**Kick-off: harvester head for large softwood**

Contract loggers who thin and clear-fell for the big forest owners need a single-grip harvester head: one machine on the crane tip that fells a tree, strips its branches, measures it and cuts it to length. They are paid by the cubic metre, so a stopped head costs them more than its purchase price is worth arguing over. We sell through carrier dealers, at a middle price, about 150 heads a year.

**Work**
- Fell trees of 650 mm at the stump in one cut. Feed and delimb stems from 550 mm down to 80 mm.
- Pull at least 24 kN along the stem, and feed at 3.5 m/s or more on a 260 l/min carrier.
- Carry a 1,500 kg stem level under the crane. A falling tree must not wrench the crane.
- Read length and diameter in steps of 2 mm or finer.
- Carry at least 25 litres of lubricant for the cutting gear.

**Limits**
- 1,600 kg at most, with rotator and swing link; 1,900 mm at most across, fully open.
- If a saw chain does the cutting, it runs no faster than 40 m/s, the ceiling for harvester chain.

**What the carrier gives**
- Oil at 280 bar, 200 l/min on the smaller carriers and 260 on the larger. Pressure and return hoses end in DN 32 flanges to ISO 6162-2, and there is a drain line. The crane has its own valve for the rotator.
- 24 V, 10 A, and a CAN bus.

**Conditions**
Mud, snow, bark and sand, with branches striking from every side. Electronics and plugs are sealed to IP67. Drivers repair in the forest with hand tools, so whatever wears must come off there.

**Means**
We cut, bend, roll, weld, machine and paint in house. Foundries, forges, heat treaters, grinders, rubber and plastics moulders, electronics assemblers and the hydraulics trade are all within reach.

The designer's answer:

### What the stem does to the head

Three loads rule. The feed pulls 24 kN along the stem while branches push back on the knives. A 1,500 kg stem hangs level, so with the head about 2,950 kg, or 29 kN, hangs from the crane. And a falling tree swings the head over with far more force than any actuator of sensible size can resist.

### Two rollers, and the motor between two limits

The tree stands against a fixed body and two driven rollers squeeze it from the sides. A third roller in the body would spread the grip. With equal motors, though, 260 l/min would give only 2.8 m/s, and three smaller motors add a unit without adding force.

The rollers are 530 mm across the studs. For 24 kN each needs 12 kN × 0.265 m = 3.2 kN m, so at least 714 cc at 280 bar. For 3.5 m/s on 130 l/min each may have at most 1,030 cc. I take 857 cc wheel motors. They give 3.8 kN m in theory and 3.56 after losses, hence 26.9 kN, and 4.2 m/s. The roller bolts straight onto the motor's wheel flange: no gearbox, and six nuts to change it.

Each drum is rolled from 10 mm plate and carries 44 toothed bars, laser cut from 450 HB wear plate. The studs stand 11 mm high.

### Making two arms move as one

Each arm is a welded box on a 60 mm pin, 334 mm from roller to pivot. Fully open, the rollers leave 635 mm; closed, 17 mm. A 50 mm cylinder pushes each arm shut with 55 kN. Its lever is shortest when closed, 102 mm, which gives 5.6 kN m and 17.5 kN at the roller. With the arms open the valve holds the clamp to 30 kN.

Separate arms would let the stem wander off the measuring wheel. Matching two cylinders electronically needs two sensors and fast valves. A crossed tie rod does it with one piece of plate. If one arm must pass 9.6 kN m to the other at a 75 mm lever, the rod sees 128 kN. Its eye has 800 mm² of section left, so 160 MPa against a yield of 345. The notch at the hole and fatigue have still to be worked out.

### Knives round a taper

Two upper knives close round the stem at levels 142 mm apart, so their blades can cross. A lower knife holds the butt, and a floating top knife covers the side toward the body. Blades welded from plate would need many bent pieces to follow the curve. Forging dies do not pay at 150 a year. So the knives are sand cast in 42CrMo4 with hub, blade and any lever in one, then quenched and tempered, and ground to a 42° edge.

The top knife rests on two toes, one near its middle and one under its far wing, so its pivot does not carry the branch load alone.

### A saw that keeps its holder out of the wood

A shear splits the butt log. A disc for 650 mm would be over 1.3 m across. A swinging bar folds away beside the stem.

The sprocket sits on the motor shaft, coaxial with the bar's pivot. The bar's nose reaches 882 mm from that axis, and the far side of a 650 mm stem lies at about 826. The near side comes to 176 mm; the bar holder ends at 145, so only bar and chain enter the cut. A 13-tooth sprocket of 0.404 inch chain moves 267 mm a turn, which is 40 m/s at 9,000 rpm. The 19 cc motor then takes 171 l/min. Fixed stops on its valve's spool end the flow at 160, so the chain runs at 37 m/s.

Below the saw box a 10 mm guard hangs on six rubber mounts. Three steel pegs end their travel after 8 mm.

### Tilt: lift, let go, carry

An 80 mm cylinder works on a 130 mm crank through 125°. Upright, its lever is 64 mm: 141 kN × 0.064 = 9.0 kN m. The empty head needs about 4.9, an estimate to be tested. Holding a 1,500 kg stem upright as well would take some 16 kN m and a bore near 107 mm, heavier and slower. Instead the valve lets the tilt float while the tree falls. Level, the lever is 118 mm, and even pulling the cylinder gives 11.4 kN m, enough for a 1,500 kg stem some 0.7 m out of balance, with 1.1 kN m left for the head itself, whose own moment isn't worked out yet. End cushions in the cylinder slow the swinging head.

### A body that is also the tank

Front and rear plates, 20 and 15 mm thick and 205 mm apart, are closed by 12 mm spine sides. Laser-cut S355 suits this volume, with pivot holes bored in line after welding. Castings this large would need costly patterns and are hard to repair in the forest. The lower spine and the space between the tilt ears hold about 30 litres of chain oil, so no separate tank is exposed. Where the stem slides, skids of 450 HB plate are screwed on, since welded ones could only be changed in a workshop. Each has five M8 screws, whose heads lie 4 mm deep in the upper skid and 6 mm in the lower; a skid is changed before wear reaches them. Their threads end inside the front plate, 5 mm short of the oil.

### Joints that wear in the right place

Arms and knives turn on bronze bushes, most cylinder joints on hardened steel ones. Pins are 42CrMo4, induction hardened and ground. Most are held against turning in their plates by a dowel, a flange screw or a press seat, so wear stays in the bush. Shim packs take up the scatter between welded plates.

### Oil, current and signals

Valves on the carrier would send 22 work hoses along the crane. Eleven sections on the head need only pressure, return, drain and one cable. The inlet block takes the carrier's DN 32 flanges and is milled from ductile iron, with 32 mm galleries: 260 l/min flows at 5.4 m/s. Ten coils at 0.8 A plus 0.5 A for sensors stay under 10 A. One sealed module, commanded over CAN, drives the coils. Hoses that cross the tilt hang in free bows.

A 170 mm toothed wheel with 512 pulses gives 1.04 mm a pulse. An angle sensor on the right arm's axis resolves 0.1°, or 1.2 mm of diameter.

### Building and mending it

Weld, bore and paint the frame. Fit the skids, guard, measuring unit, top knife and tie rod, then arms with motors and cylinders, side knives, and saw. Valves, module and the body's own hoses follow, then hood, tilt frame, rotator and the hoses to the crane, with the rollers last. Rollers, skids, pins, bar, chain and guard all come off with hand tools.

### Check against the brief

The change called for under 80 mm tops is still missing from the model that follows, and it holds up the release.

- **650 mm felling:** met. A stem still 650 mm thick at the rollers stands about 40 mm off the skid, but the bar still passes through it.
- **550 mm feeding:** met; 635 mm between rollers, about 690 between open upper knives. How cleanly the knives delimb at that size is to be tested.
- **80 mm tops:** rollers met. The lower knife misses: it stops at about 154 mm, and the upper knives must hold thinner stems. Their delimbing there is to be tested. The lower knife must close down to 80 mm, and still open for 550 mm and reach round it. Its pivot stands in front of the skid, where only an almost straight blade could close so far, so pivot, blade and cylinder have to be laid out anew together.
- **24 kN pull:** 26.9 kN with all 280 bar across the motors. 24 kN takes 250 and the return 20, which leaves 10 for valve and hoses. Their losses must be worked out; if they are higher, the motors must grow. On thin stems the studs must grip with 0.69 of the clamp force; to be tested.
- **3.5 m/s:** met, 4.2 at 260 l/min. A 200 l/min carrier gets 3.2.
- **1,500 kg level:** the tilt has the torque up to 0.7 m out of balance, if the head itself needs no more than 1.1 kN m; the grip of knives and rollers on a stem hanging below them is to be tested. The tilt cannot hold that stem near either end of its travel.
- **Falling tree:** the tilt floats; shock to be tested.
- **2 mm steps:** met, 1.04 and 1.2 mm. Accuracy on bark is to be tested.
- **25 litres:** met, about 30.
- **1,600 kg:** met at about 1,450, and still met if some 27 kg of chain oil come on top; to be weighed.
- **1,900 mm:** met, 1,695.
- **40 m/s:** met, 37. Without stops the saw's valve could pass 190 l/min, which would give 44 m/s, and a chain that breaks at higher speed throws its links harder. The fixed stops on its spool hold the flow to 160 l/min at any coil current, 11 under the limit; the cut gets a little slower. The rollers' valves have the same stops, so no faster one can be swapped in, and a roller takes only 130. The flow at the stops is to be tested.
- **24 V, 10 A:** met, 8.5 A.
- **IP67:** module, plugs and sensors are specified to it; to be tested.
- **Striking branches:** a 3 mm hood covers valves and module, and guards cover the arm cylinders and main hoses. Their strength isn't shown; the blow to design for must be settled first.
- **Middle price:** not costed; parts and hours must be priced before release.
- **Forest repair:** met for rollers, knives, skids, pins, bar, chain and guard. The bushes are pressed in and would need a workshop, so a hand-screwed puller is to come with every head; it isn't in the model yet. It can get behind them because their seats run right through. The tightest bush, in the tilt crank, has up to 0.05 mm of press: 26 MPa on 6,800 mm², which at a friction of 0.15 takes 27 kN to move. The puller's M20 screw gives 150 N m / (0.2 × 20 mm) = 37.5 kN; a thinner screw serves the 12 mm bushes. Whether it frees a worn bush is to be tested. Chain tension is set by hand.

design.py (build123d, millimetres) builds the pieces and their assembly, and ends with product, the parts list, where each made piece names the folder of its shop programs. Its other words: bodies: what moves as one, the first standing still; joins: how the copies of a body hold; joints: a tree, each at 0 in the pose drawn; stops: copies that meet at the end of a range; loops: pins that close a linkage; couples: gears, screws, belts and cables; springs: their two ends; cables: drawn only; order: each copy with the way it comes from, and how far; show: about six seconds of the product at work; stands: false if it is held, hung or bolted down; mounted: what a wall, door or bench holds; part_of: the larger machine; yearly: how many are made in a year; spec: the ratings, loads, sizes and flows of such a product; drives: what moves each axis; tools: tool points with their payload. Part 1 of 5:

FILE: design.py
"""Single-grip harvester head: two feed rollers, four delimbing knives and a bottom saw, under a rotator and swing link."""

import functools
import math

from build123d import *

# The head is laid out with the stem along z on the -y side of the skid face, y = 0, and is then turned as a whole to face -x and set down on z = 0.
HEADING = -90

# Frame
FRONT_T, REAR_Y, REAR_T = 20, 225, 15
BACK = REAR_Y + REAR_T
SPINE, SPINE_T = 80, 12
DECK_Z, DECK_T = 265, 15
DECK_TOP = DECK_Z + DECK_T
SHELF_Z, SHELF_T = 1210, 12
SHELF_TOP = SHELF_Z + SHELF_T
TOP_Z, TOP_T = 1522, 15
ROOF = TOP_Z + TOP_T
SHOULDER, END_T, HOOD_X = 400, 12, 445
POCKET_Y, WALL_T, WALL_R = 110, 8, 18
TANK_Z, TANK_Y, TANK_T = 808, 368, 12  # the spine is the chain oil tank
FILLER, OIL_OUTLET = (60, 330), (48, 268)
DOUBLER_T, SKID_T, PAD_T, LOWER_SKID_T, LOWER_SKID_R = 15, 10, 10, 12, 36
LOWER_SKID_Z, SKID_GRIP = 270, 6  # the screws' heads lie in the last 6 mm of a skid, and the rest may wear away
KEEPER_T, KEEPER_REACH, KEEPER_ANGLE = 8, 60, 78
DOWEL_R, DOWEL_D, DOWEL_HOLE = 15, 8, 7.98  # a dowel keeps each pin from turning under its keeper
POCKET_SCREW, CHEEK_SCREW_X, CHEEK_SCREW_Z = (138, 1240), 365, (1290, 1410)  # these screws plug the drain and sight holes of the cylinders' box
HOSE_SLOT, SLOT_SIZE, HOSE_HOLE, GROMMET_WALL = (421, 1455), (26, 60), 62, 3
TIE_SLOT = (140, 124, 1270)  # from x, from y, up to z
PIN_PLAY, FLANGE, END_PLAY, CLIP_PLAY, WELD_PLAY = 0.1, 2.5, 0.5, 0.6, 0.4
PIN_SEAT, PIN_TIGHT = 14, 0.04  # under its head a greased pin is r6 in the H7 of the first ear, so that it turns only in the bush
THRUST = FLANGE + END_PLAY
SHIM = 2  # a pack of 0 to 4, chosen at assembly, takes up the scatter of each size between welded plates
BIG_PIN, KNIFE_PIN, BUSH_WALL, BUSH_L, BUSH_TIGHT = 60, 45, 2.5, 40, 0.04  # bushes r6 in H7
LUG_T, LUG_REACH, LUG_PIN, FORK_W = 25, 47, 25, 56
EYE_SEAT = {12: 14, 25: 30, 30: 36, 40: 48}  # the seat of the bush in a lug or lever, by its pin
FORK_FLANGE, FORK_FLANGE_T, FORK_SCREW = 62, 6, 23
CUP_H, CUP_D, CUP_DEEP = 18, 24, 13
GREASE_WAY, GREASE_HOLE = (10, 1, 9), 3  # thread, pitch and thread length

# Saw box, in its own axes: u along the parked bar, v toward the back wall
BOX_AT, BOX_ANGLE, BOX_HALF, BOX_END, BOX_STEP = (-515, -200), 40, 160, 930, 625
BOX_TOP, LID_T, LID_END, FLOOR_Z, FLOOR_T, FLOOR_EDGE = 409, 6, 470, 65, 10, -104
LID_FRAME_T, LID_FRAME_W = 12, 24
FLOOR_KINK, FLOOR_RISE, FLOOR_R = 770, 36, 24
FACET, VEE_ANGLE, VEE_X, VEE_L = 36, 34, 100, 290
GUARD_Z, GUARD_T = 20, 10
DECK_EYE, LID_EDGE = (268, 258), 200
GUARD_MOUNTS, MOUNT_D, MOUNT_STUD = [(40, -98), (338, -24), (595, -24), (-80, 40), (255, 100), (620, 100)], 70, 22
GUARD_PEGS, PEG_D, PEG_NECK, PEG_RISE, PEG_SLIDE = [(60, 75), (376, 50), (720, 50)], 50, 30, 8, 3  # steel stops that end the mounts' travel
CHIP_SLOT_U, CHIP_SLOT_L, CHIP_PITCH, CHIP_SLOTS = 90, 84, 122, 5
POSTS = [CHIP_SLOT_U + (CHIP_SLOT_L + CHIP_PITCH) / 2 + CHIP_PITCH * k for k in range(CHIP_SLOTS)]
WALL_RIB_T, WALL_RIB_H, FLOOR_RIB_U, FLOOR_RIB_V, FLOOR_RIB_T, FLOOR_RIB_H = 20, 26, 60, 4, 12, 50
GUSSET_T, GUSSET_H, GUSSET_SHIFT = 10, 80, 5
BLEND_L, BOX_BOSS_Z, BOX_BOSS_BORE = 85, 360, 20
SAW_V, BAR_Z, BAR_T, BAR_NOSE, SPROCKET_R, NOSE_R = -40, 175, 6, 850, 42, 32
SAW_SWING, SAW_LEVER, SAW_LEVER_ANGLE, SAW_ANCHOR_U = 102, 140, 136, 530
SAW_HOME_LEAD = 16  # the home sensor stands over the lever's trailing edge, and loses it as soon as the bar leaves
HOLDER_TOP, HOLDER_RING, HOLDER_LIP, HOLDER_R = 240, 200, 191, 72
HOLDER_END = 145  # a stem of 720 on the skid comes within 149 of the sprocket's axis, and only bar and chain reach further
SAW_BEARING, SAW_SEAT, SAW_JOURNAL = (65, 100, 18), 99.99, 65.02  # 6013 in K7 and on m5
SAW_FLANGE_T, SAW_SHAFT, SAW_NOSE_D = 14, 25, 46
SAW_RING = (103.5, 3, 3.15)  # circlip DIN 472 100: groove, thickness, groove's width
BAR_TAIL, BAR_BOLTS, PAD_HALF, PAD_R = 60, [(84, 0), (126, 0)], 32, 6
TENSION_AT, TENSION_Z, TENSION_D, TENSION_H, TENSION_PEG = (105, -18), 12, 14, 22, 8  # the tensioner lies inside the holder
TENSION_SCREW, TENSION_HEAD = 50, (15, 9)
OIL_WAY, OIL_GROOVE, BAR_TRAVEL = (105, 18, 220), (4, 1.5), 10

# Roller arms and rollers
ARM_X, ARM_Z, ARM_L, ARM_OPEN, ARM_SWING = 368, 1145, 334, 40, 56.4
ARM_HUB_D, ARM_Y, ARM_FRONT_T, ARM_BACK_Y, ARM_BACK_T, ARM_WALL_R = 100, 24, 25, 135, 15, 150
ARM_EAR = (215, -340)
RAM_X, RAM_Z, RAM_PIN, RAM_GRIP = 465, 1400, 30, 68
RAM_Y = ARM_Y + ARM_FRONT_T / 2
GUARD_FROM, GUARD_TO, GUARD_R, GUARD_SHEET, GUARD_DEEP = 60, 372, 32, 4, 88
GUARD_SCREW_X, GUARD_SCREWS = 52, (130, 320)
TIE_R, TIE_RIGHT, TIE_LEFT, TIE_T, TIE_W, TIE_EYE, TIE_CHEEK_T, TIE_PLAY = 86, 91, -114, 25, 36, 34, 20, 1
GAUGE_ARM, GAUGE_ANGLE, GAUGE_T, GAUGE_Y, GAUGE_GAP, GAUGE_SCREW = (70, 92), -102, 12, 257, 3, 42  # the diameter sensor, on the right arm's axis
MOTOR_PILOT, MOTOR_BORE, MOTOR_PCD, MOTOR_FLANGE_T, MOTOR_TAIL = 228, 228.4, 270, 24, 104
MOTOR_PORTS, MOTOR_SWIVEL = [(-34, 0), (34, 0), (0, -30)], 20  # two work ports and the drain
ROLLER_D, ROLLER_W, ROLLER_Y, ROWS, ROLLER_POSE = 530, 305, -13, 44, 49
STUD_H, BAR_BASE, TOOTH_BAR_T, TOOTH_PITCH, DRUM_T = 11, 4, 8, 42, 10
DRUM_R = ROLLER_D / 2 - STUD_H - BAR_BASE
WEB_Y, WEB_T, WHEEL_PCD, WHEEL_PILOT = -193, 12, 205, 161  # six-stud wheel face 6 x 205 / 161
LIP_R, LIP_FLAT, LIP_DISH, LIP_T = 200, 4, 15, 6

# Knives; rows: x and y of the inner face, width, wall, height above and depth below the parting
KNIFE_X, KNIFE_Y, KNIFE_SWING, KNIFE_LEVER, KNIFE_LEVER_ANGLE = 252, 90, 88, 100, 133
KNIFE_HUB = (-41, 111)
KNIFE_GAP = KNIFE_HUB[1] - KNIFE_HUB[0] + 2 * THRUST + SHIM
KNIFE_BOSS_D, KNIFE_BOSS_L = 110, TOP_Z - SHELF_TOP - KNIFE_GAP
RIGHT_KNIFE_Z, LEFT_KNIFE_Z = TOP_Z - THRUST - KNIFE_HUB[1], SHELF_TOP + THRUST - KNIFE_HUB[0]
KNIFE_ANCHOR = (127, POCKET_Y + WALL_T + LUG_REACH)
UPPER_ROWS = [(-24, -14, 56, 46, 104, 36), (53, -115, 74, 40, 100, 30), (126, -220, 104, 30, 96, 18), (162, -350, 92, 26, 94, 13),
              (150, -485, 68, 24, 92, 12), (88, -628, 40, 22, 88, 11)]
LOWER_AT, LOWER_Z, LOWER_HUB, LOWER_SWING, LOWER_POSE = (362, -120), 350, (-67, 117), 102, 29
LOWER_LEVER, LOWER_LEVER_ANGLE, LOWER_ANCHOR = 91, 106, (124, 193)
LOWER_DECK_Z = LOWER_Z + LOWER_HUB[1] + THRUST + SHIM
LOWER_ROWS = [(-18, -22, 54, 46, 105, 58), (56, -92, 70, 40, 90, 38), (104, -185, 96, 28, 72, 18), (122, -300, 94, 26, 62, 13),
              (110, -425, 80, 24, 56, 12), (62, -548, 50, 22, 50, 11)]
EDGE_LAND, EDGE_BEVEL, BLADE_FLANGE, DRAFT = 4, 30, 11, 2  # as cast
EDGE_SLOPE, EDGE_DROP, UPPER_FOOT, LOWER_FOOT = 50, 1, 45, 26  # the ground bevel takes the whole land away, and leaves an edge of 38 degrees
KNIFE_HUB_D, TOP_BOSS_D = 90, 96
TOP_AT, TOP_KNIFE_Z, TOP_BOSS, TOP_HUB, TOP_FLOAT = (436, -36), 1580, (1440, 1570), (-7, 42), 4
TOP_ARC, TOP_R, TOP_BLADE, TOP_FLANGE, TOP_ARM_BACK = (-424, -296), 290, (-39, 85), 86, 24
TOP_SOLE, TOP_GAP, REST_AT = -14, 1, (-262, -74)  # the flange's flat underside lies just over two toes
TOP_BORE = KNIFE_PIN - PIN_PLAY - 0.08  # tight on its pin
SPRING_X, SPRING_Z, SPRING_D, SPRING_WIRE, SPRING_SEAT, SPRING_FREE = 320, 1597, 40, 6, 10, 98
BRACKET_Y, BRACKET_T, TOP_SENSOR_X = 55, 20, 372
BRACKET_POCKET = 44  # lets the spring give way to the bolt, which swings with the knife
SPRING_Y = TOP_AT[1] + TOP_ARM_BACK - SPRING_SEAT
SPRING_L = BRACKET_Y + SPRING_SEAT - SPRING_Y

# Measuring unit; places are y, z
WHEEL_PIVOT, WHEEL_AXLE, WHEEL_TAIL, WHEEL_ANCHOR = (75, 1175), (55, 1057), (100, 1000), (315, 890)
WHEEL_D, WHEEL_T, WHEEL_TEETH, WHEEL_PCD_SMALL, WHEEL_FLOAT = 170, 12, 36, 100, (-16, 14)
WHEEL_ARM_X, WHEEL_ARM_T, WHEEL_TAIL_T = -58, 42, 15
WHEEL_BEARING, WHEEL_SEAT, WHEEL_JOURNAL = (25, 52, 15), 51.98, 25.01  # 6205 in N7 and on k5
WHEEL_SPACER, WHEEL_SHOULDER, WHEEL_BOSS_D, WHEEL_BORE = 14, 46, 68, 76  # the arm's boss reaches into the wheel
WHEEL_FLANGE, WHEEL_CAP_T, SHAFT_END, ENCODER_H = (62, 8), 12, -56, 16
FAR_BEARING_X = -2 * WHEEL_BEARING[2] - WHEEL_SPACER
WHEEL_RAM_X = WHEEL_ARM_X + WHEEL_TAIL_T / 2
TUBE_D, TUBE_SEAT, TUBE_BORE, TUBE_L = 45, 40.08, 28, 2 * (SPINE - 2 - SHIM)
TUBE_STEP = TUBE_L / 2 + WHEEL_ARM_X + WHEEL_ARM_T

# Tilt frame, rotator and link; places are y, z
TILT_AT, TILT_RANGE, TILT_TOP = (490, 780), 125, (655, 1386)
CRANK_R, CRANK_ANGLE, TILT_PIN, CRANK_BOSS = 130, -70, 40, (72, 45)
LINK_HALF, LINK_T, EAR_X, EAR_T = 88, 12, 106, 25
TILT_BOSS_X, BELLY_END = 54, (475, 915)
LOOP_ROD, LOOP_R, LOOP_AT, LOOP_LEGS = 12, 42, (312, 460), (145, 50)
EAR_PLATE, EAR_PLATE_T, EAR_SCREWS = (248, 540, 338, 700), 5, [(266, 560), (320, 560)]
CHEEK_X, CHEEK_Z = 31, (1340, 1500)
ROTATOR_Y, SEAT_Z, SEAT_TOP, SEAT_D, ROTATOR_PCD, ROTATOR_FLANGE = 145, 1625, 1720, 220, 176, 45
LINK_OUT = [(730, 1090), (730, 1705), (211, 1705)]
LINK_IN = [(211, SEAT_Z), (420, SEAT_Z), (555, 1520), (530, 1090)]
TILT_BACK, TILT_BELLY = [(LINK_OUT[0][0], 1130), LINK_OUT[1], (215, LINK_OUT[1][1])], [(215, SEAT_Z), *LINK_IN[1:], BELLY_END]
LOWER_PIN_Z, UPPER_PIN_Z, STATOR_TURN = 2115, 2325, 20
BUFFERS = [(-60, 205), (60, 205)]  # these are x, y

# Under the hood
HOOD_Y, HOOD_Z, HOOD_T, HOOD_R, HOOD_SIDE_T, LATCH_Z, LATCH_SCREWS = 470, (1120, 1495), 3, 9, 6, (1225, 1390), (300, 385)
BLOCK_Z, BLOCK_L, BLOCK_H, BLOCK_DEEP = 1180, 160, 110, 106
VALVES = ["left roller", "saw", "bar feed", "left arm", "wheel", "right knife", "left knife", "tilt", "right arm", "lower knife", "right roller"]
UPWARD, MOTOR_VALVES = ("left arm", "right knife", "left knife", "right arm"), ("left roller", "saw", "right roller")
MOTOR_VALVE_W, CYLINDER_VALVE_W, VALVE_FOOT, VALVE_TOP, PILOT_H, SPOOL_LEVEL, END_PLATE_T = 52, 40, 6, -65, 55, 80, 28
VALVE_W = [MOTOR_VALVE_W if name in MOTOR_VALVES else CYLINDER_VALVE_W for name in VALVES]
BANK_X = sum(VALVE_W) / 2
WORK_PORTS = (32, -38)
GALLERY_D, GALLERY_LEVEL = 32, 53  # 5.4 m/s at 260 l/min
GALLERIES = [(-BANK_X - 40, 22), (-BANK_X - 120, -22)]  # pressure and return: x of the port, y of the gallery
SAE_BOLTS, SAE_FLANGE, SAE_H = (31.8, 66.7), (76, 95, 20), 64  # flange face ISO 6162-2 DN 32
BANK_RODS, BANK_ROD_L, BANK_ROD_IN = [(8, 18), (-40, 18), (-5, 92)], 540, 18
BLOCK_SCREWS = [(-BANK_X - 80, 15), (-BANK_X - 80, 42), (-BANK_X - 148, -44), *((BANK_X + END_PLATE_T / 2, y) for y in (42, -62))]
# Hose fittings for ports ISO 6149: thread, pitch, thread length, across flats, length, reach of the short and of the long elbow
CYLINDER_FITTING, MOTOR_FITTING, OIL_FITTING = (18, 1.5, 12, 24, 30, 32, 66), (27, 2, 16, 32, 40, 46, 92), (8, 1, 7, 12, 14)
MODULE_AT, MODULE_SIZE, MODULE_FLOOR, BOARD_SPACER = (-330, 1390), (144, 170, 60), 9, 6
BOARD_SIZE, BOARD_R, BOARD_T, BOARD_Z = (112, 136), 4, 1.6, MODULE_FLOOR + BOARD_SPACER
MODULE_SCREWS = [(x, y) for x in (-65, 65) for y in (-77, 77)]
BOARD_SCREWS = [(x, y) for x in (-50, 0, 50) for y in (-60, 60)]
SUPPLY_SOCKET, SOCKET_Z, PLUG_DROP, PLUG_L = -36, 36, 38, 44
SOCKET_PITCH, SOCKET_ROWS, SOCKET_STUB, SMALL_PLUG_L = 20, (28, 48), 13, 44
MODULE_LID_T, GASKET_T, REBATE_W, REBATE_DEEP = 5, 3, 5, 2  # the foam is squeezed by a third
BOARD_PLUGS = [(-24, 60), (-24, 46), (24, 46), (24, 60)]  # supply, two for the coils, sensors
PUMP_AT, PUMP_SCREWS = (310, 1340), [(-38, 0), (38, 0)]
DRAIN_AT, DRAIN_SCREWS, DRAIN_LEVELS = (-418, 1200), [(0, -40), (0, 40)], (30, 72, 114, 156)
CATCH_W, CATCH_H, LATCH_T = 27, 12, 4
SENSOR_THREAD, SENSOR_L = 80, 90

# Cylinders: bore, outside, rod, barrel length, shortest length, stroke, pin, width of the ends, slot, first port
ARM_RAM = (50, 62, 32, GUARD_TO, 472, 170, RAM_PIN, RAM_GRIP, 27, 58)
KNIFE_RAM = (50, 62, 28, 233, 310, 140, LUG_PIN, FORK_W, 27, 75)
SAW_RAM = (40, 50, 22, 335, 418, 216, LUG_PIN, FORK_W, 27, 75)
TILT_RAM = (80, 95, 45, 384, 506, 233, TILT_PIN, 92, CRANK_BOSS[1] + 2, 120)
WHEEL_RAM = (25, 33, 14, 160, 210, 78, 12, 30, 16, 46)
PORT_RISE, PORT_PAD, PORT_PITCH, TILT_PORT_X = 9, 26, 42, 68

# Hose guards
WRAP_D, WRAP_T, WRAP_PITCH, WRAP_BAND = 110, 5, 88, 68
UPPER_WRAP = [(124, -215, 2420), (126, -150, 2300), (142, -55, 2100), (192, 57, 1897), (250, 215, 1750), (276, 440, 1618), (250, 590, 1490),
              (185, 735, 1360), (80, 797, 1270), (0, 800, 1210), (-80, 800, 1150), (-160, 795, 1070)]
LOWER_WRAP = [(-270, 660, 670), (-282, 500, 610), (-290, 345, 680), (-290, 310, 790), (-290, 310, 850), (-296, 310, 930)]
FEED_WRAP, FEED_WRAP_D = [(310, 425, 1035), (365, 400, 976), (412, 340, 946), (452, 272, 936)], 68
HOSE_CLIP_FOOT, HOSE_CLIP_SCREW = 70, 80
STRAP_AT, STRAP_D, STRAP_SCREW = (-182, 294, 700), 76, 28  # holds the lines to the saw

UP, DOWN, RIGHT, LEFT, FORE, AFT = (0, 0, 1), (0, 0, -1), (1, 0, 0), (-1, 0, 0), (0, -1, 0), (0, 1, 0)
CUT, STANDING, HANGING = Mode.SUBTRACT, (Align.CENTER, Align.CENTER, Align.MIN), (Align.CENTER, Align.CENTER, Align.MAX)
CHAMFER = 1
PITCH = {3: 0.5, 4: 0.7, 6: 1, 8: 1.25, 10: 1.5, 12: 1.75, 16: 2, 20: 2.5}


def polar(r, angle, about=(0, 0)):
    return (about[0] + r * math.cos(math.radians(angle)), about[1] + r * math.sin(math.radians(angle)))


def turned(point, angle, about=(0, 0)):
    """A point of a turned frame, in the frame that holds it."""
    return polar(point[1], angle + 90, polar(point[0], angle, about))


def ring_of(d, count, start=0):
    return [polar(d / 2, start + 360 * k / count) for k in range(count)]


def less(a, b):
    return tuple(p - q for p, q in zip(a, b))


def boxed(u, v):
    return turned((u, v), BOX_ANGLE, BOX_AT)


def both(half):
    """A whole outline from its right half."""
    return [*half, *((-c[0], *c[1:]) for c in reversed(half) if c[0])]


def facing_up(edges):
    face = Face(Wire(edges))
    return face if face.normal_at().Z > 0 else -face


def outline(corners):
    """A face from corners (x, y) or (x, y, radius)."""
    points, runs = [Vector(c[0], c[1]) for c in corners], []
    for k, (p, corner) in enumerate(zip(points, corners)):
        a, b = (points[k - 1] - p).normalized(), (points[(k + 1) % len(points)] - p).normalized()
        r, half = (*corner, 0)[2], math.radians(a.get_angle(b)) / 2
        runs.append((p + a * r / math.tan(half), p + (a + b).normalized() * (r / math.sin(half) - r), p + b * r / math.tan(half)) if r else (p,))
    return joined(runs)


def joined(runs):
    edges = []
    for run, following in zip(runs, runs[1:] + runs[:1]):
        edges += [Edge.make_three_point_arc(*run)] if len(run) == 3 else []
        edges += [Edge.make_line(run[-1], following[0])] if (Vector(run[-1]) - Vector(following[0])).length > 1e-6 else []
    return facing_up(edges)


def wrap(circles):
    """The face inside a belt that runs anticlockwise round circles (x, y, r); r is negative for a hollow and 0 for a corner."""
    ways = [math.degrees(math.atan2(b[1] - a[1], b[0] - a[0]) + math.asin((a[2] - b[2]) / math.dist(a[:2], b[:2])))
            for a, b in zip(circles, circles[1:] + circles[:1])]
    runs = []
    for k, (x, y, r) in enumerate(circles):
        sweep = (ways[k] - ways[k - 1]) % 360 - 360 * (r < 0)
        runs.append([polar(r, ways[k - 1] - 90 + sweep * f, (x, y)) for f in ((0, 0.5, 1) if r else (0,))])
    return joined(runs)


def beside(path, d):
    """The path moved d to its left."""
    normals = [Vector(a[1] - b[1], b[0] - a[0]).normalized() for a, b in zip(path, path[1:])]
    shifts = [(a + b) * d / (1 + a.dot(b)) for a, b in zip(normals[:1] + normals, normals + normals[-1:])]
    return [(p[0] + s.X, p[1] + s.Y) for p, s in zip(path, shifts)]


def strip(path, t, r):
    """The section of a plate t thick, bent with inside radius r; it lies to the left of the path."""
    lefts = [(b[0] - a[0]) * (c[1] - b[1]) > (b[1] - a[1]) * (c[0] - b[0]) for a, b, c in zip(path, path[1:], path[2:])]
    near = [(*p, q) for p, q in zip(path, [0, *(r + t * left for left in lefts), 0])]
    far = [(*p, q) for p, q in zip(beside(path, t), [0, *(r + t * (not left) for left in lefts), 0])]
    return outline(near + far[::-1])


def oblong(x0, y0, x1, y1, r=0):
    return outline([(x0, y0, r), (x1, y0, r), (x1, y1, r), (x0, y1, r)])


def slot_of(w, h):
    return oblong(-w / 2, -h / 2, w / 2, h / 2, w / 2)


def disc(d, x=0, y=0):
    return Face(Wire.make_circle(d / 2, Plane((x, y, 0))))


def half(corners):
    """The half section (r, z) of a round piece."""
    return Plane.XZ * outline(corners)


def at(x=0, y=0, z=0, up=UP, along=None):
    """A place with the piece's z pointing up and its x along."""
    return Location(Plane((x, y, z), x_dir=along or (AFT if abs(up[0]) > 0.99 else RIGHT), z_dir=up))


def across(y, t, side=1):
    """The place of a plate that is drawn in x and z and fills y to y + t; side -1 turns it over to the left."""
    return at(0, y + t, 0, FORE) if side > 0 else at(0, y, 0, AFT, LEFT)


def on_wall(start, angle):
    return at(*start, 0, (*polar(1, angle - 90), 0), (*polar(1, angle), 0))


def holes(places, d):
    with Locations(*places):
        Hole(d / 2)


def ported(places, d, pitch, thread, depth):
    """Holes that run down the places' z, tapped at the mouth."""
    with Locations(*places):
        Cylinder(d / 2, thread, align=HANGING, mode=CUT)
        Cylinder((d - pitch) / 2, depth, align=HANGING, mode=CUT)


def tapped(places, d, thread):
    ported(places, d, PITCH[d], thread, thread + 3 * PITCH[d])


def seat(place, d, depth, through=True):
    """A bore down the place's z, with a lead-in at each open end."""
    r, c = d / 2, CHAMFER
    end = [(r, c - depth), (r + c, -depth)] if through else [(r, -depth)]
    revolve(place * half([(0, 0), (r + c, 0), (r, -c), *end, (0, -depth)]), Axis.Z.located(place), mode=CUT)


def skid_hole(place, t):
    """A way down the place's z for an M8 countersunk screw, through a skid t thick."""
    top = SKID_GRIP - t
    revolve(place * half([(0, 0), (9.2, 0), (9.2, top + 0.24), (4.5, top - 4.46), (4.5, -t), (0, -t)]), Axis.Z.located(place), mode=CUT)


def lean(height):
    return abs(height) * math.tan(math.radians(DRAFT))


# Places that follow from the sizes
NOSE = [polar(BOX_HALF / math.cos(math.radians(FACET / 2)), 90 + FACET / 2 + FACET * k) for k in range(6)]
VEE = [polar(VEE_L, 180 + VEE_ANGLE, (-VEE_X, 0)), (-VEE_X, 0)]
BOX_PATH = [boxed(BOX_STEP, BOX_HALF), *(boxed(*p) for p in NOSE), *VEE]
BOX_INSIDE = beside(BOX_PATH, WALL_T)
LID_SCREW_V = BOX_HALF - WALL_T - LID_FRAME_W / 2
LID_SCREWS = [*(boxed(u, LID_SCREW_V) for u in (440, 230, 20)), *(boxed(*polar(LID_SCREW_V, a)) for a in (198, 270)), turned((-150, BOX_HALF - LID_SCREW_V), VEE_ANGLE, VEE[1])]
SAW_AT = boxed(0, SAW_V)
SAW_SCREWS = [polar(70, a) for a in (60, 120, 240, 300)]
SAW_SENSORS = [polar(102, BOX_ANGLE + SAW_LEVER_ANGLE + a, SAW_AT) for a in (SAW_HOME_LEAD, -SAW_SWING)]  # over the lever, at home and at the end of the cut
SAW_ANCHOR = boxed(SAW_ANCHOR_U, BOX_HALF - WALL_T - LUG_REACH)
SAW_EYE = polar(SAW_LEVER, SAW_LEVER_ANGLE + BOX_ANGLE, SAW_AT)
SAW_RAM_Z = HOLDER_TOP - LUG_T / 2
KNIFE_EYE = polar(KNIFE_LEVER, KNIFE_LEVER_ANGLE, (KNIFE_X, KNIFE_Y))
LOWER_EYE = polar(LOWER_LEVER, LOWER_LEVER_ANGLE - LOWER_POSE, LOWER_AT)
ARM_PIVOT = (ARM_X, ARM_Z)
ROLLER_AT = turned((0, -ARM_L), ARM_OPEN, ARM_PIVOT)
ARM_EYE = turned(ARM_EAR, ARM_OPEN, ARM_PIVOT)
TIE_ENDS = [polar(TIE_R, TIE_RIGHT + ARM_OPEN, ARM_PIVOT), polar(TIE_R, 180 - TIE_LEFT - ARM_OPEN, (-ARM_X, ARM_Z))]
TIE_L, TIE_Y = math.dist(*TIE_ENDS), ARM_BACK_Y + ARM_BACK_T + TIE_PLAY
TIE_CHEEK_Y = TIE_Y + TIE_T + TIE_PLAY
TIE_GRIP = TIE_CHEEK_Y + TIE_CHEEK_T - ARM_BACK_Y
TILT_GRIP, WHEEL_GRIP = 2 * (LINK_HALF + LINK_T + 10), 2 * (SPINE + SPINE_T)
GAUGE_SCREWS = [(s * GAUGE_SCREW, 0) for s in (1, -1)]
CRANK_AT = polar(CRANK_R, CRANK_ANGLE, TILT_AT)
ARM_KEEPER_SCREW = polar(KEEPER_REACH, KEEPER_ANGLE, ARM_PIVOT)
TILT_KEEPER_SCREW = polar(KEEPER_REACH, 160, TILT_AT)
KNIFE_KEEPER_SCREWS = [(s * KNIFE_X, KNIFE_Y + KEEPER_REACH) for s in (1, -1)]
VALVE_X = {name: sum(VALVE_W[:k]) + VALVE_W[k] / 2 - BANK_X for k, name in enumerate(VALVES)}
REAR_TAPS = {10: [(x, BLOCK_Z - y) for x, y in BLOCK_SCREWS], 6: [turned(p, 0, MODULE_AT) for p in MODULE_SCREWS] + [turned(p, 0, ARM_PIVOT) for p in GAUGE_SCREWS],
             8: [turned(p, 0, PUMP_AT) for p in PUMP_SCREWS] + [turned(p, 0, DRAIN_AT) for p in DRAIN_SCREWS] + [(STRAP_AT[0], STRAP_AT[2] + s * STRAP_SCREW) for s in (1, -1)]}
LOWER_HOSE_HOLE, FEED_HOSE_HOLE, OIL_HOSE_HOLE = (195, 126), boxed(434, 98), boxed(215, 20)
MOTOR_SCREWS = ring_of(MOTOR_PCD, 8, 22.5)
ROTATOR_STUDS = ring_of(ROTATOR_PCD, 6, 30)
STOP_Y = 77.5
UPPER_SKID_SCREWS, LOWER_SKID_SCREWS = both([(0, 1235), (24, 1340), (24, 1480)]), both([(0, 398), (60, 296), (45, 473)])
HOSE_CLIPS = [at(*UPPER_WRAP[9], less(UPPER_WRAP[10], UPPER_WRAP[9]), FORE), at(-290, BACK + HOSE_CLIP_FOOT, 820, UP, FORE)]
HOSE_CLIP_HOLES = [clip * at(HOSE_CLIP_FOOT, HOSE_CLIP_SCREW, 0, LEFT) for clip in HOSE_CLIPS]


# Frame
def make_front_plate():
    waist = [(VEE_X, DECK_Z), (VEE_X, 487), (118, 497, 6), (98, 760, 900), (96, 915, 120), (207, 1078, 90), (290, 1108, 90), (420, 1070, 55)]
    right = [(420, 1364, 6), (500, 1364, 36), (500, TOP_BOSS[0], 10), (404, TOP_BOSS[0]), (404, TOP_Z), (386, TOP_Z), (386, 1440, 20), (400, RIGHT_KNIFE_Z, 30), (386, 1376, 20), (386, 1360, 12), (365, 1340, 20),
             (365, SHELF_TOP, 35), (55, SHELF_TOP, 35), (55, TOP_Z)]
    left = [(-410, TOP_Z), (-499, 1488, 15), (-499, 1365, 34), (-374, 1365, 15), (-368, 1500, 40), (-55, 1500, 50), (-55, SHELF_TOP, 35), (-420, SHELF_TOP, 10)]
    with BuildPart() as part:
        extrude(outline(waist + right + left + both(waist)[len(waist):]), FRONT_T)
        extrude(outline(both([(58, 888, 55), (76, 1030, 300), (SPINE, 1155, 15)])), FRONT_T, mode=CUT)
        holes(both([ARM_PIVOT]), BIG_PIN)
        holes(both([(RAM_X, RAM_Z)]), RAM_PIN)
        tapped([(*p, FRONT_T) for p in UPPER_SKID_SCREWS + LOWER_SKID_SCREWS], 8, 11)  # blind, for the oil lies behind
    return part.part


def make_rear_plate():
    side = [(EAR_X + EAR_T, DECK_TOP), (EAR_X + EAR_T, 430, 20), (170, 470, 20), (170, 560, 20), (229, 600, 20), (229, 900, 20), (170, 945, 20),
            (170, 1040, 40), (250, 1090, 40), (HOOD_X, 1090, 30)]
    catches = [(HOOD_X + x, z + s * CATCH_W / 2, r) for z in LATCH_Z for x, s, r in ((0, -1, 0), (CATCH_H, -1, 4), (CATCH_H, 1, 4), (0, 1, 0))]
    with BuildPart() as part:
        extrude(outline(both([*side, *catches, (HOOD_X, TOP_Z)])), REAR_T)
        extrude(oblong(-222, 1229, 222, 1500, 14), REAR_T, mode=CUT)  # way in for the knife cylinders
        extrude(oblong(-SPINE, 850, SPINE, 1206, 4), REAR_T, mode=CUT)  # way in for the measuring unit
        for x in (-50, 50):
            extrude(oblong(x - 25, 300, x + 25, 760, 25), REAR_T, mode=CUT)  # joins the two halves of the tank
        for x, z in both([HOSE_SLOT]):
            extrude(Pos(x, z) * slot_of(*SLOT_SIZE), REAR_T, mode=CUT)
        holes(both([ARM_PIVOT]), BIG_PIN)
        holes(TIE_ENDS[:1], 46)  # way in for the tie rod's pin
        for d, places in REAR_TAPS.items():
            holes(places, d)
        holes([(HOSE_CLIP_HOLES[1].position.X, HOSE_CLIP_HOLES[1].position.Z)], 8)
    return part.part


def make_spine_side():
    with BuildPart() as part:
        extrude(outline([(FRONT_T, DECK_TOP), (REAR_Y, DECK_TOP), (REAR_Y, SHELF_Z), (FRONT_T, SHELF_Z)]), SPINE_T)
        extrude(oblong(TIE_Y - 12, 1085, TIE_Y + TIE_T + 12, 1200, 10), SPINE_T, mode=CUT)  # tie rod
        extrude(Pos(*WHEEL_AXLE) * slot_of(48, 98), SPINE_T, mode=CUT)  # way to the encoder and the wheel's screws
        holes([WHEEL_PIVOT], LUG_PIN)
    return part.part


def make_saw_deck():
    nose = [(*p, WALL_R) for p in BOX_INSIDE[1:7]]
    front = [(*BOX_INSIDE[7], WALL_R + WALL_T), BOX_INSIDE[8], (-VEE_X, FRONT_T), (VEE_X, FRONT_T), (VEE_X, 0), (*polar(215, -VEE_ANGLE, (VEE_X, 0)), 30)]
    bracket = [(360, -185, 45), (462, -128, 45), (432, 0, 60), (436, 130, 30)]
    rear = [(*boxed(BOX_END, FLOOR_EDGE), 15), (*boxed(BOX_END, BOX_HALF), 20), (-75, 382), (-EAR_X - EAR_T, 382), boxed(BOX_STEP + 1, BOX_HALF), boxed(BOX_STEP + 1, BOX_HALF - WALL_T)]
    with BuildPart() as part:
        extrude(outline(nose + front + bracket + rear), DECK_T)
        extrude(Pos(*DECK_EYE) * Rot(0, 0, BOX_ANGLE) * slot_of(28, 76), DECK_T, mode=CUT)
        holes([SAW_AT], 79)
        extrude(Pos(*FEED_HOSE_HOLE) * Rot(0, 0, BOX_ANGLE + 95) * slot_of(56, PORT_PITCH + 56), DECK_T, mode=CUT)  # for the saw cylinder's fittings
        holes([OIL_HOSE_HOLE], HOSE_HOLE)
        holes([LOWER_AT], KNIFE_PIN)
        holes([turned(p, BOX_ANGLE, SAW_AT) for p in SAW_SCREWS], 12)
        holes(SAW_SENSORS, 18)
    return part.part


def make_shelf():
    x, y, _ = TIE_SLOT
    with BuildPart() as part:
        extrude(outline([(SHOULDER, FRONT_T), (SHOULDER, y), (x, y, 10), (x, REAR_Y), (-SHOULDER, REAR_Y), (-SHOULDER, FRONT_T)]), SHELF_T)
        holes(both([(KNIFE_X, KNIFE_Y)]), KNIFE_PIN)
    return part.part


def make_top_plate():
    with BuildPart() as part:
        extrude(outline([(-412, -SKID_T, 8), (290, -SKID_T, 8), (310, 0), (490, 0), (490, 72, 20), (HOOD_X, BACK), (-HOOD_X, BACK), (-412, 72, 20)]), TOP_T)
        holes([TOP_AT], TOP_BOSS_D + WELD_PLAY)
        holes(both([(KNIFE_X, KNIFE_Y)]), KNIFE_PIN)
        holes(KNIFE_KEEPER_SCREWS + BUFFERS, 12)
    return part.part


def make_right_end_wall():
    _, y, z = TIE_SLOT
    with BuildPart() as part:
        extrude(outline([(FRONT_T, SHELF_TOP), (y, SHELF_TOP), (y, z, 10), (REAR_Y, z), (REAR_Y, TOP_Z), (FRONT_T, TOP_Z)]), END_T)
    return part.part


def make_left_end_wall():
    with BuildPart() as part:
        extrude(oblong(FRONT_T, SHELF_TOP, REAR_Y, TOP_Z), END_T)
    return part.part


def pocket_edge(x, z, way):
    """The edge of a pocket wall beside a knife, notched for its lever."""
    return [(x, z - 18), (x + 26 * way, z - 18, 6), (x + 26 * way, z + 18, 6), (x, z + 18)]


def make_pocket_wall():
    x = KNIFE_X - 51.3
    with BuildPart() as part:
        extrude(outline([(x, SHELF_TOP), *pocket_edge(x, RIGHT_KNIFE_Z, -1), (x, TOP_Z), (-x, TOP_Z), *pocket_edge(-x, LEFT_KNIFE_Z, 1)[::-1], (-x, SHELF_TOP)]), WALL_T)
        holes(both([POCKET_SCREW]), 8)
    return part.part


def pocket_cheek(z, screw_z):
    x = KNIFE_X + 51.3
    with BuildPart() as part:
        extrude(outline([(x, SHELF_TOP), *pocket_edge(x, z, 1), (x, TOP_Z), (SHOULDER - END_T, TOP_Z), (SHOULDER - END_T, SHELF_TOP)]), WALL_T)
        holes([(CHEEK_SCREW_X, screw_z)], 8)
    return part.part


def make_right_pocket_cheek():
    return pocket_cheek(RIGHT_KNIFE_Z, CHEEK_SCREW_Z[0])


def make_left_pocket_cheek():
    return pocket_cheek(LEFT_KNIFE_Z, CHEEK_SCREW_Z[1])


def make_post_web():
    with BuildPart() as part:
        extrude(oblong(FRONT_T, SHELF_TOP, POCKET_Y, TOP_Z), WALL_T)
    return part.part


def cylinder_ear(*top):
    with BuildPart() as part:
        extrude(wrap([(SHOULDER, 1362, 0), (RAM_X, RAM_Z, 35), *top, (SHOULDER, TOP_Z, 0)]), 15)
        holes([(RAM_X, RAM_Z)], RAM_PIN)
    return part.part


def make_right_cylinder_ear():
    return cylinder_ear((488, TOP_Z, 0))


def make_left_cylinder_ear():
    return cylinder_ear((484, 1477, 15), (410, TOP_Z, 0))


def make_knife_lug():
    """It takes an upper knife cylinder's push along the pocket wall into the other knife's boss."""
    y = POCKET_Y + WALL_T
    with BuildPart() as part:
        extrude(wrap([(85, y, 0), (KNIFE_X, y, 0), (KNIFE_X + 20, y + 14, 0), (KNIFE_X, y + 36, 6), (*KNIFE_ANCHOR, 26)]), LUG_T)
        holes([(KNIFE_X, KNIFE_Y)], KNIFE_BOSS_D + WELD_PLAY)
        holes([KNIFE_ANCHOR], EYE_SEAT[LUG_PIN])
    return part.part


def make_lower_knife_lug():
    """It sits in the corner of spine and rear plate, where its cylinder pushes."""
    x = SPINE + SPINE_T
    with BuildPart() as part:
        extrude(wrap([(x, 130, 0), (*LOWER_ANCHOR, 26), (EAR_X + EAR_T, REAR_Y, 0), (x, REAR_Y, 0)]), LUG_T)
        holes([LOWER_ANCHOR], EYE_SEAT[LUG_PIN])
    return part.part


def make_saw_lug():
    u, v = SAW_ANCHOR_U, BOX_HALF - WALL_T
    with BuildPart() as part:
        extrude(wrap([(u - 36, v, 0), (u, v - LUG_REACH, 26), (u + 190, v - 12, 0), (u + 190, v, 0)]), LUG_T)
        holes([(u, v - LUG_REACH)], EYE_SEAT[LUG_PIN])
    return part.part


def make_pivot_doubler():
    with BuildPart() as part:
        extrude(wrap([(*ARM_PIVOT, 48), (*ARM_KEEPER_SCREW, 17), (203, 1166, 10)]), DOUBLER_T)
        holes([ARM_PIVOT], BIG_PIN)
        holes([ARM_KEEPER_SCREW], 12)
    return part.part


def make_upper_skid():
    with BuildPart() as part:
        extrude(outline(both([(0, 1186, 5), (45, 1255, 120), (45, TOP_Z)])), SKID_T)
        for p in UPPER_SKID_SCREWS:
            skid_hole(at(*p, SKID_T), SKID_T)
    return part.part


SKID_ANGLE = VEE_ANGLE + 0.5  # its wings stand just clear of the walls behind them
SKID_PATH = [polar(130, -SKID_ANGLE, (VEE_X, 0)), (VEE_X, 0), (-VEE_X, 0), polar(130, 180 + SKID_ANGLE, (-VEE_X, 0))]


def make_lower_skid():
    with BuildPart() as part:
        extrude(strip(SKID_PATH, LOWER_SKID_T, LOWER_SKID_R), 225)
        for side in (1, -1):
            wing = Plane((side * VEE_X, 0, 0), x_dir=(*polar(side, -side * SKID_ANGLE), 0), z_dir=(*polar(side, -90 - side * SKID_ANGLE), 0))
            extrude(wing * outline([(18, 52), (92, 24, 10), (92, 0), (140, 0), (140, 230), (18, 230)]), 14, both=True, mode=CUT)
            extrude(Plane.XZ * outline([(side * x, z, r) for x, z, r in [(125, 52, 0), (82, 52, 0), (22, 128, 30), (82, 205, 0), (82, 226, 0), (125, 226, 0)]]), 40, both=True, mode=CUT)
        for x, z in LOWER_SKID_SCREWS:
            skid_hole(at(x, -LOWER_SKID_T, z - LOWER_SKID_Z, FORE), LOWER_SKID_T)
    return part.part


def make_stop_pad():
    with BuildPart() as part:
        extrude(wrap([(-42, 0, 9), (0, 0, 17), (42, 0, 9), (0, 0, 17)]), PAD_T)
    return part.part


def make_oval_pad():
    with BuildPart() as part:
        extrude(wrap([(-32, 0, 20), (0, 25, 55), (32, 0, 20), (0, -25, 55)]), PAD_T)
    return part.part


def make_chute():
    with BuildPart() as part:
        extrude(oblong(-SPINE, 0, SPINE, 85), WALL_T)
    return part.part


def make_spine_roof():
    with BuildPart() as part:
        extrude(oblong(-SPINE, FRONT_T, SPINE, REAR_Y), TANK_T)
    return part.part


def make_tank_roof():
    with BuildPart() as part:
        extrude(oblong(-EAR_X, BACK, EAR_X, TANK_Y), TANK_T)
        holes([FILLER], 24)
        holes([OIL_OUTLET], 20)
    return part.part


def make_tank_wall():
    with BuildPart() as part:
        extrude(oblong(LUG_T / 2, DECK_TOP, EAR_X, TANK_Z + TANK_T), TANK_T)
    return part.part


def make_tilt_ear():
    with BuildPart() as part:
        extrude(wrap([(BACK, DECK_TOP, 0), (382, DECK_TOP, 0), (462, 560, -80), (*TILT_AT, 68), (BACK, 1040, 0)]), EAR_T)
        holes([TILT_AT], BIG_PIN)
        holes([TILT_KEEPER_SCREW], 12)
        tapped([at(*p, 0, DOWN) for p in EAR_SCREWS], 8, 13)
    return part.part


def make_ear_plate():
    """The saw's hoses rub on it."""
    with BuildPart() as part:
        extrude(oblong(*EAR_PLATE, 16), EAR_PLATE_T)
        holes(EAR_SCREWS, 9)
    return part.part


def make_hose_loop():
    (a, b), r = LOOP_LEGS, LOOP_R
    with BuildPart() as part:
        with BuildLine() as path:
            Line((r, a), (r, 0))
            ThreePointArc((r, 0), (0, -r), (-r, 0))
            Line((-r, 0), (-r, b))
        sweep(at(r, a, 0, FORE) * disc(LOOP_ROD), path.wire())
    return part.part


def make_tilt_crank():
    """It runs through the tank to the rear plate, so that roof, deck and walls take the cylinder's force along their seams."""
    y, z = TANK_Y + TANK_T, TANK_Z + TANK_T
    with BuildPart() as part:
        extrude(wrap([(BACK, DECK_TOP, 0), (y, DECK_TOP, 0), (*CRANK_AT, 54), (*TILT_AT, -45), (y, z, 0), (TANK_Y, z, 0), (TANK_Y, TANK_Z, 0), (BACK, TANK_Z, 0)]), LUG_T)
        holes([CRANK_AT], CRANK_BOSS[0] + WELD_PLAY)
        holes([(300, level) for level in (340, 480, 620, 745)], 60)  # for the chain oil
    return part.part


def make_crank_boss():
    return sleeve(CRANK_BOSS[0], EYE_SEAT[TILT_PIN], CRANK_BOSS[1])


def make_wheel_lug():
    y, z = WHEEL_ANCHOR
    with BuildPart() as part:
        extrude(wrap([(y - 12, TANK_Z + TANK_T, 0), (y + 45, TANK_Z + TANK_T, 0), (y, z, 15)]), WHEEL_TAIL_T)
        holes([WHEEL_ANCHOR], EYE_SEAT[12])
    return part.part


def make_knife_wall():
    with BuildPart() as part:
        extrude(oblong(0, DECK_TOP, 170, LOWER_DECK_Z), WALL_T)
    return part.part


def make_knife_deck():
    x = SPINE + SPINE_T
    with BuildPart() as part:
        extrude(wrap([(x, FRONT_T, 0), (VEE_X, FRONT_T, 0), (VEE_X, 0, 0), (*polar(190, -VEE_ANGLE, (VEE_X, 0)), 0), (*LOWER_AT, 50), (310, 50, 50), (195, REAR_Y, 0), (x, REAR_Y, 0)]), DECK_T)
        holes([LOWER_AT], KNIFE_PIN)
        holes([LOWER_HOSE_HOLE], HOSE_HOLE)
    return part.part


def make_spring_bracket():
    with BuildPart() as part:
        extrude(outline([(292, ROOF), (396, ROOF), (396, 1626, 12), (292, 1626, 12)]), BRACKET_T)
        extrude(oblong(SPRING_X - 11, SPRING_Z - 9, SPRING_X + 17, SPRING_Z + 9, 9), BRACKET_T, mode=CUT)
        extrude(Plane.XY.offset(BRACKET_T) * disc(BRACKET_POCKET, SPRING_X, SPRING_Z), -SPRING_SEAT, mode=CUT)
        holes([(TOP_SENSOR_X, SPRING_Z)], 18)
    return part.part


TOE_Z = TOP_KNIFE_Z + TOP_SOLE - TOP_GAP


def make_knife_stop():
    """Its toe lies under the middle of the top knife's flange, and takes the push of the branches."""
    with BuildPart() as part:
        extrude(outline([(22, ROOF), (130, ROOF), (108, 1596, 8), (STOP_Y, 1596, 4), (STOP_Y, TOE_Z), (22, TOE_Z, 3)]), LUG_T)
    return part.part


def make_knife_rest():
    """It hooks over the top plate's edge, and its toe lies under the top knife's far wing."""
    tip = REST_AT[1]
    with BuildPart() as part:
        extrude(outline([(tip, TOE_Z - 24, 6), (-45, TOP_Z, 30), (-SKID_T, TOP_Z), (-SKID_T, ROOF), (48, ROOF), (48, 1600, 14), (22, 1600, 4), (22, TOE_Z, 3), (tip, TOE_Z, 3)]), LUG_T)
    return part.part


def sleeve(outside, bore, length):
    with BuildPart() as part:
        revolve(half([(bore / 2 + 1, 0), (outside / 2 - 1, 0), (outside / 2, 1), (outside / 2, length - 1), (outside / 2 - 1, length), (bore / 2 + 1, length),
                      (bore / 2, length - 1), (bore / 2, 1)]), Axis.Z)
    return part.part


def make_knife_boss():
    return sleeve(KNIFE_BOSS_D, KNIFE_PIN, KNIFE_BOSS_L)


def make_top_boss():
    with BuildPart() as part:
        add(sleeve(TOP_BOSS_D, KNIFE_PIN + 2 * BUSH_WALL, TOP_BOSS[1] - TOP_BOSS[0]))
        extrude(Plane((20, 0, 65), z_dir=RIGHT) * disc(10), 40, mode=CUT)
    return part.part


# Saw box
def box_wall(path, height):
    extrude(Plane.XY.offset(FLOOR_Z) * strip(path, WALL_T, WALL_R), height - FLOOR_Z)


def nose_middle(k):
    return polar(BOX_HALF, 90 + FACET * k)


BACK_WALL = [(BOX_END, FLOOR_EDGE), (BOX_END, BOX_HALF), NOSE[0], nose_middle(1)]
NOSE_WALL = [nose_middle(1), *NOSE[1:4], nose_middle(4)]
FRONT_WALL = [boxed(*nose_middle(4)), *BOX_PATH[5:]]
FLOOR_PATH = [(FLOOR_KINK - 30, 0), (FLOOR_KINK, 0), (BOX_END - WALL_T - 14, FLOOR_RISE - 5)]


def nose_facet(k):
    return Plane((*nose_middle(k), 0), x_dir=(*polar(1, 180 + FACET * k), 0), z_dir=(*polar(1, 90 + FACET * k), 0))


def nose_slots(k):
    for z in (100, 178):
        extrude(nose_facet(k) * oblong(-20, z, 20, z + 42, 10), 12, both=True, mode=CUT)


def make_back_wall():
    side = Plane.XZ.offset(-BOX_HALF - 1)
    with BuildPart() as part:
        box_wall(BACK_WALL, BOX_TOP)
        extrude(side * oblong(BOX_STEP, DECK_Z, BOX_END + 1, BOX_TOP + 1), 300, mode=CUT)
        extrude(side * outline([(FLOOR_KINK, FLOOR_Z), (BOX_END - 40, FLOOR_Z + FLOOR_RISE - 9), (BOX_END + 1, FLOOR_Z + FLOOR_RISE - 9), (BOX_END + 1, 0), (FLOOR_KINK, 0)]), 300, mode=CUT)
        for u in (CHIP_SLOT_U + CHIP_PITCH * k for k in range(CHIP_SLOTS)):
            extrude(side * oblong(u, 98, u + CHIP_SLOT_L, 204, 22), 12, mode=CUT)
        extrude(side * oblong(815, 140, 860, 200, 10), 12, mode=CUT)
    return part.part


def make_nose_wall():
    with BuildPart() as part:
        box_wall(NOSE_WALL, BOX_TOP)
        nose_slots(2)
        nose_slots(3)
        extrude(nose_facet(2) * disc(BOX_BOSS_BORE, 0, BOX_BOSS_Z), -12, mode=CUT)
    return part.part


def make_box_boss():
    with BuildPart() as part:
        extrude(disc(44), WALL_T)
        holes([(0, 0)], BOX_BOSS_BORE)
    return part.part

def make_front_wall():
    with BuildPart() as part:
        extrude(Plane.XY.offset(DECK_Z) * strip(FRONT_WALL, WALL_T, WALL_R), BOX_TOP - DECK_Z)
        extrude(on_wall(VEE[1], VEE_ANGLE) * outline([(-BLEND_L, BOX_TOP), (0, BOX_TOP), (0, 487), (-6, 487), (-6, BOX_TOP + LID_T, 65), (-BLEND_L, BOX_TOP + LID_T)]), -WALL_T)
    return part.part


def spanner_holes():
    """The ways to the sprocket's screw and the bar's."""
    holes([(0, SAW_V)], 44)
    holes([turned(p, 0, (0, SAW_V)) for p in BAR_BOLTS], 30)


def make_saw_floor():
    inside = beside([(BOX_END, BOX_HALF), *NOSE, (150, FLOOR_EDGE - WALL_T)], WALL_T)
    with BuildPart() as part:
        extrude(outline([(FLOOR_KINK - 30, BOX_HALF - WALL_T), *((*p, WALL_R) for p in inside[1:7]), (150, FLOOR_EDGE, 80), (FLOOR_KINK - 30, FLOOR_EDGE)]), FLOOR_T)
        extrude(Plane.XZ.offset(WALL_T - BOX_HALF) * strip(FLOOR_PATH, FLOOR_T, FLOOR_R), BOX_HALF - WALL_T - FLOOR_EDGE)
        holes(GUARD_MOUNTS, 11)
        holes(GUARD_PEGS, PEG_NECK + 2 * PEG_SLIDE)
        spanner_holes()
    return part.part


def make_floor_rib():
    """It follows the floor up to the end wall."""
    start, knee, end = ((u, FLOOR_Z + z) for u, z in beside(FLOOR_PATH, FLOOR_T))
    wall, top = BOX_END - WALL_T, start[1] + FLOOR_RIB_H
    with BuildPart() as part:
        extrude(outline([(FLOOR_RIB_U, start[1]), (*knee, FLOOR_R), end, (wall, end[1]), (wall, end[1] + FLOOR_RIB_H), (knee[0], top, 100), (FLOOR_RIB_U, top, 8)]), FLOOR_RIB_T)
    return part.part


def make_floor_gusset():
    rib, wall, floor = FLOOR_RIB_V + FLOOR_RIB_T, BOX_HALF - WALL_T, FLOOR_Z + FLOOR_T
    with BuildPart() as part:
        extrude(outline([(rib, floor), (wall, floor), (wall, floor + GUSSET_H), (rib, floor + FLOOR_RIB_H)]), GUSSET_T)
    return part.part


def make_wall_rib():
    out = BOX_HALF + WALL_RIB_H
    with BuildPart() as part:
        extrude(outline([(BOX_HALF, FLOOR_Z), (out - 12, FLOOR_Z), (out, FLOOR_Z + 25, 20), (out, 205, 80), (BOX_HALF + 4, DECK_Z), (BOX_HALF, DECK_Z)]), WALL_RIB_T)
    return part.part


def make_guard_peg():
    """Its shoulder meets the floor's underside, and its neck the hole's side."""
    shoulder, top, r = MOUNT_H - PEG_RISE, MOUNT_H + FLOOR_T, PEG_NECK / 2
    return round_part([(0, 0), (PEG_D / 2 - CHAMFER, 0), (PEG_D / 2, CHAMFER), (PEG_D / 2, shoulder), (r, shoulder), (r, top - 2), (r - 2, top), (0, top)])


def make_bottom_guard():
    rim = beside([(FLOOR_KINK + 15, BOX_HALF), *NOSE], -2)
    with BuildPart() as part:
        extrude(outline([(*rim[0], 25), *((*p, 60) for p in rim[1:4]), (-118, -140, 50), (20, -165, 60), (150, FLOOR_EDGE - 6, 80), (FLOOR_KINK + 15, FLOOR_EDGE - 6, 25)]), GUARD_T)
        spanner_holes()
        with Locations(*(at(u, v, 0, DOWN) for u, v in GUARD_MOUNTS)):
            CounterSinkHole(5.5, 11.2, counter_sink_angle=90)
    return part.part


def make_lid_frame():
    path = [boxed(LID_END, BOX_HALF - WALL_T), *BOX_INSIDE[1:8], turned((-40, WALL_T), VEE_ANGLE, VEE[1])]
    radii = [0, *[WALL_R] * 6, WALL_R + WALL_T, 0]
    with BuildPart() as part:
        extrude(outline([(*p, r) for p, r in zip(path, radii)] + [(*p, 8) for p in beside(path, LID_FRAME_W)[::-1]]), LID_FRAME_T)
        holes(LID_SCREWS, 8)
    return part.part


def make_saw_lid():
    x = -SPINE - SPINE_T - 1
    notch = [turned(p, VEE_ANGLE, VEE[1]) for p in ((-BLEND_L - 2, 0), (-BLEND_L - 2, WALL_T + 1), (-3, WALL_T + 1))]
    with BuildPart() as part:
        extrude(outline([*((*p, WALL_R + WALL_T) for p in BOX_PATH[1:7]), (*VEE[0], WALL_R), *notch, (-VEE_X - 8, FRONT_T + 1), (x, FRONT_T + 1),
                         (x, LID_EDGE, 4), (-235, LID_EDGE, 20), (*boxed(LID_END, BOX_HALF), 4)]), LID_T)  # the hoses pass behind its rear edge
        holes(LID_SCREWS, 9)
    return part.part


def make_box_horn():
    with BuildPart() as part:
        extrude(outline([(0, FLOOR_Z + FLOOR_T), (14, FLOOR_Z + FLOOR_T), (28, 110, 20), (28, 165, 10), (44, 178, 5), (44, 196, 5), (28, 208, 10), (28, 275, 12), (0, 275)]), 20)
    return part.part


# Roller arms: the pivot is the origin and the motor hangs below it
def make_arm_hub():
    return sleeve(ARM_HUB_D, BIG_PIN + 2 * BUSH_WALL, REAR_Y - FRONT_T - 2 * THRUST - SHIM)


def make_arm_front():
    with BuildPart() as part:
        extrude(wrap([(0, 0, 60), (0, -ARM_L, 165), (*ARM_EAR, 34), (206, -222, -70)]), ARM_FRONT_T)
        holes([(0, 0)], ARM_HUB_D + WELD_PLAY)
        holes([(0, -ARM_L)], MOTOR_BORE)
        holes([turned(p, 0, (0, -ARM_L)) for p in MOTOR_SCREWS], 16)
        holes([ARM_EAR], EYE_SEAT[RAM_PIN])
    return part.part


def arm_back(tie_angle, lever):
    tie = polar(TIE_R, tie_angle)
    with BuildPart() as part:
        extrude(wrap([(0, 0, 60), (0, -ARM_L, 162), (160, -60, 18)]), ARM_BACK_T)
        if lever:
            extrude(wrap([(0, 0, 60), (*tie, TIE_EYE - 4)]), ARM_BACK_T)
        holes([(0, 0)], ARM_HUB_D + WELD_PLAY)
        holes([(0, -ARM_L)], 150)
        holes([tie], RAM_PIN)
    return part.part


def make_right_arm_back():
    return arm_back(TIE_RIGHT, True)


def make_left_arm_back():
    return arm_back(TIE_LEFT, False)


ARM_SPLAY, ARM_WALL_START = math.degrees(math.asin((ARM_WALL_R + WALL_T - ARM_HUB_D / 2) / ARM_L)), 100


def make_arm_wall():
    r = ARM_WALL_R + WALL_T
    with BuildPart() as part:
        with BuildSketch():
            add(wrap([(0, 0, ARM_HUB_D / 2), (0, -ARM_L, r)]))
            add(wrap([(0, 0, ARM_HUB_D / 2 - WALL_T), (0, -ARM_L, ARM_WALL_R)]), mode=CUT)
            add(outline(both([(0, -95), turned((20, -ARM_WALL_START), ARM_SPLAY), turned((90, -ARM_WALL_START), ARM_SPLAY), (120, 90)])), mode=CUT)
        extrude(amount=ARM_BACK_Y - ARM_Y - ARM_FRONT_T)
    return part.part


def make_tie_rod():
    neck = TIE_W / 2 + 30
    with BuildPart() as part:
        extrude(wrap([(0, 0, TIE_EYE), (45, -neck, -30), (TIE_L - 45, -neck, -30), (TIE_L, 0, TIE_EYE), (TIE_L - 45, neck, -30), (45, neck, -30)]), TIE_T)
        holes([(0, 0), (TIE_L, 0)], EYE_SEAT[RAM_PIN])
    return part.part


def make_tie_cheek():
    """With the arm's back it makes a fork for the tie rod."""
    with BuildPart() as part:
        extrude(wrap([(0, 0, 60), (TIE_R, 0, TIE_EYE - 2)]), TIE_CHEEK_T)
        holes([(0, 0)], ARM_HUB_D + WELD_PLAY)
        holes([(TIE_R, 0)], RAM_PIN)
    return part.part


def make_sensor_arm():
    """It reaches from the right arm's back round the rear plate's edge, and holds a magnet on the arm's axis; x is the radius."""
    (near, far), foot = GAUGE_ARM, ARM_BACK_Y + ARM_BACK_T
    with BuildPart() as part:
        extrude(outline([(near - 4, foot), (far + 16, foot), (far, foot + 40, 40), (far, GAUGE_Y, 16), (-9, GAUGE_Y, 2), (-9, BACK + 4, 2), (near, BACK + 4, 6), (near, foot + 10)]), GAUGE_T)
        ported([at(0, GAUGE_Y, GAUGE_T / 2, AFT)], 6, PITCH[6], 8, GAUGE_Y - BACK)
    return part.part


def make_cylinder_guard():
    r = GUARD_R + GUARD_SHEET
    with BuildPart() as part:
        with BuildSketch(Plane.XY.offset(GUARD_FROM)):
            add(wrap([(0, 0, r), (GUARD_DEEP, -r, 0), (GUARD_DEEP, r, 0)]))
            add(wrap([(0, 0, GUARD_R), (GUARD_DEEP, -GUARD_R, 0), (GUARD_DEEP, GUARD_R, 0)]), mode=CUT)
        extrude(amount=GUARD_TO - GUARD_FROM)
        holes([at(GUARD_SCREW_X, 0, z, FORE) for z in GUARD_SCREWS], 11)
    return part.part


def make_guard_foot():
    x, r = GUARD_DEEP + 4, GUARD_R + GUARD_SHEET + 4
    with BuildPart() as part:
        extrude(outline([(x, -r, 6), (x, -21, 4), (-21, -21, 21), (-21, 21, 21), (x, 21, 4), (x, r, 6), (-r, r, 30), (-r, -r, 30)]), WALL_T)
    return part.part


# Rollers
def make_roller_drum():
    with BuildPart() as part:
        extrude(disc(2 * DRUM_R), ROLLER_W)
        holes([(0, 0)], 2 * (DRUM_R - DRUM_T))
    return part.part
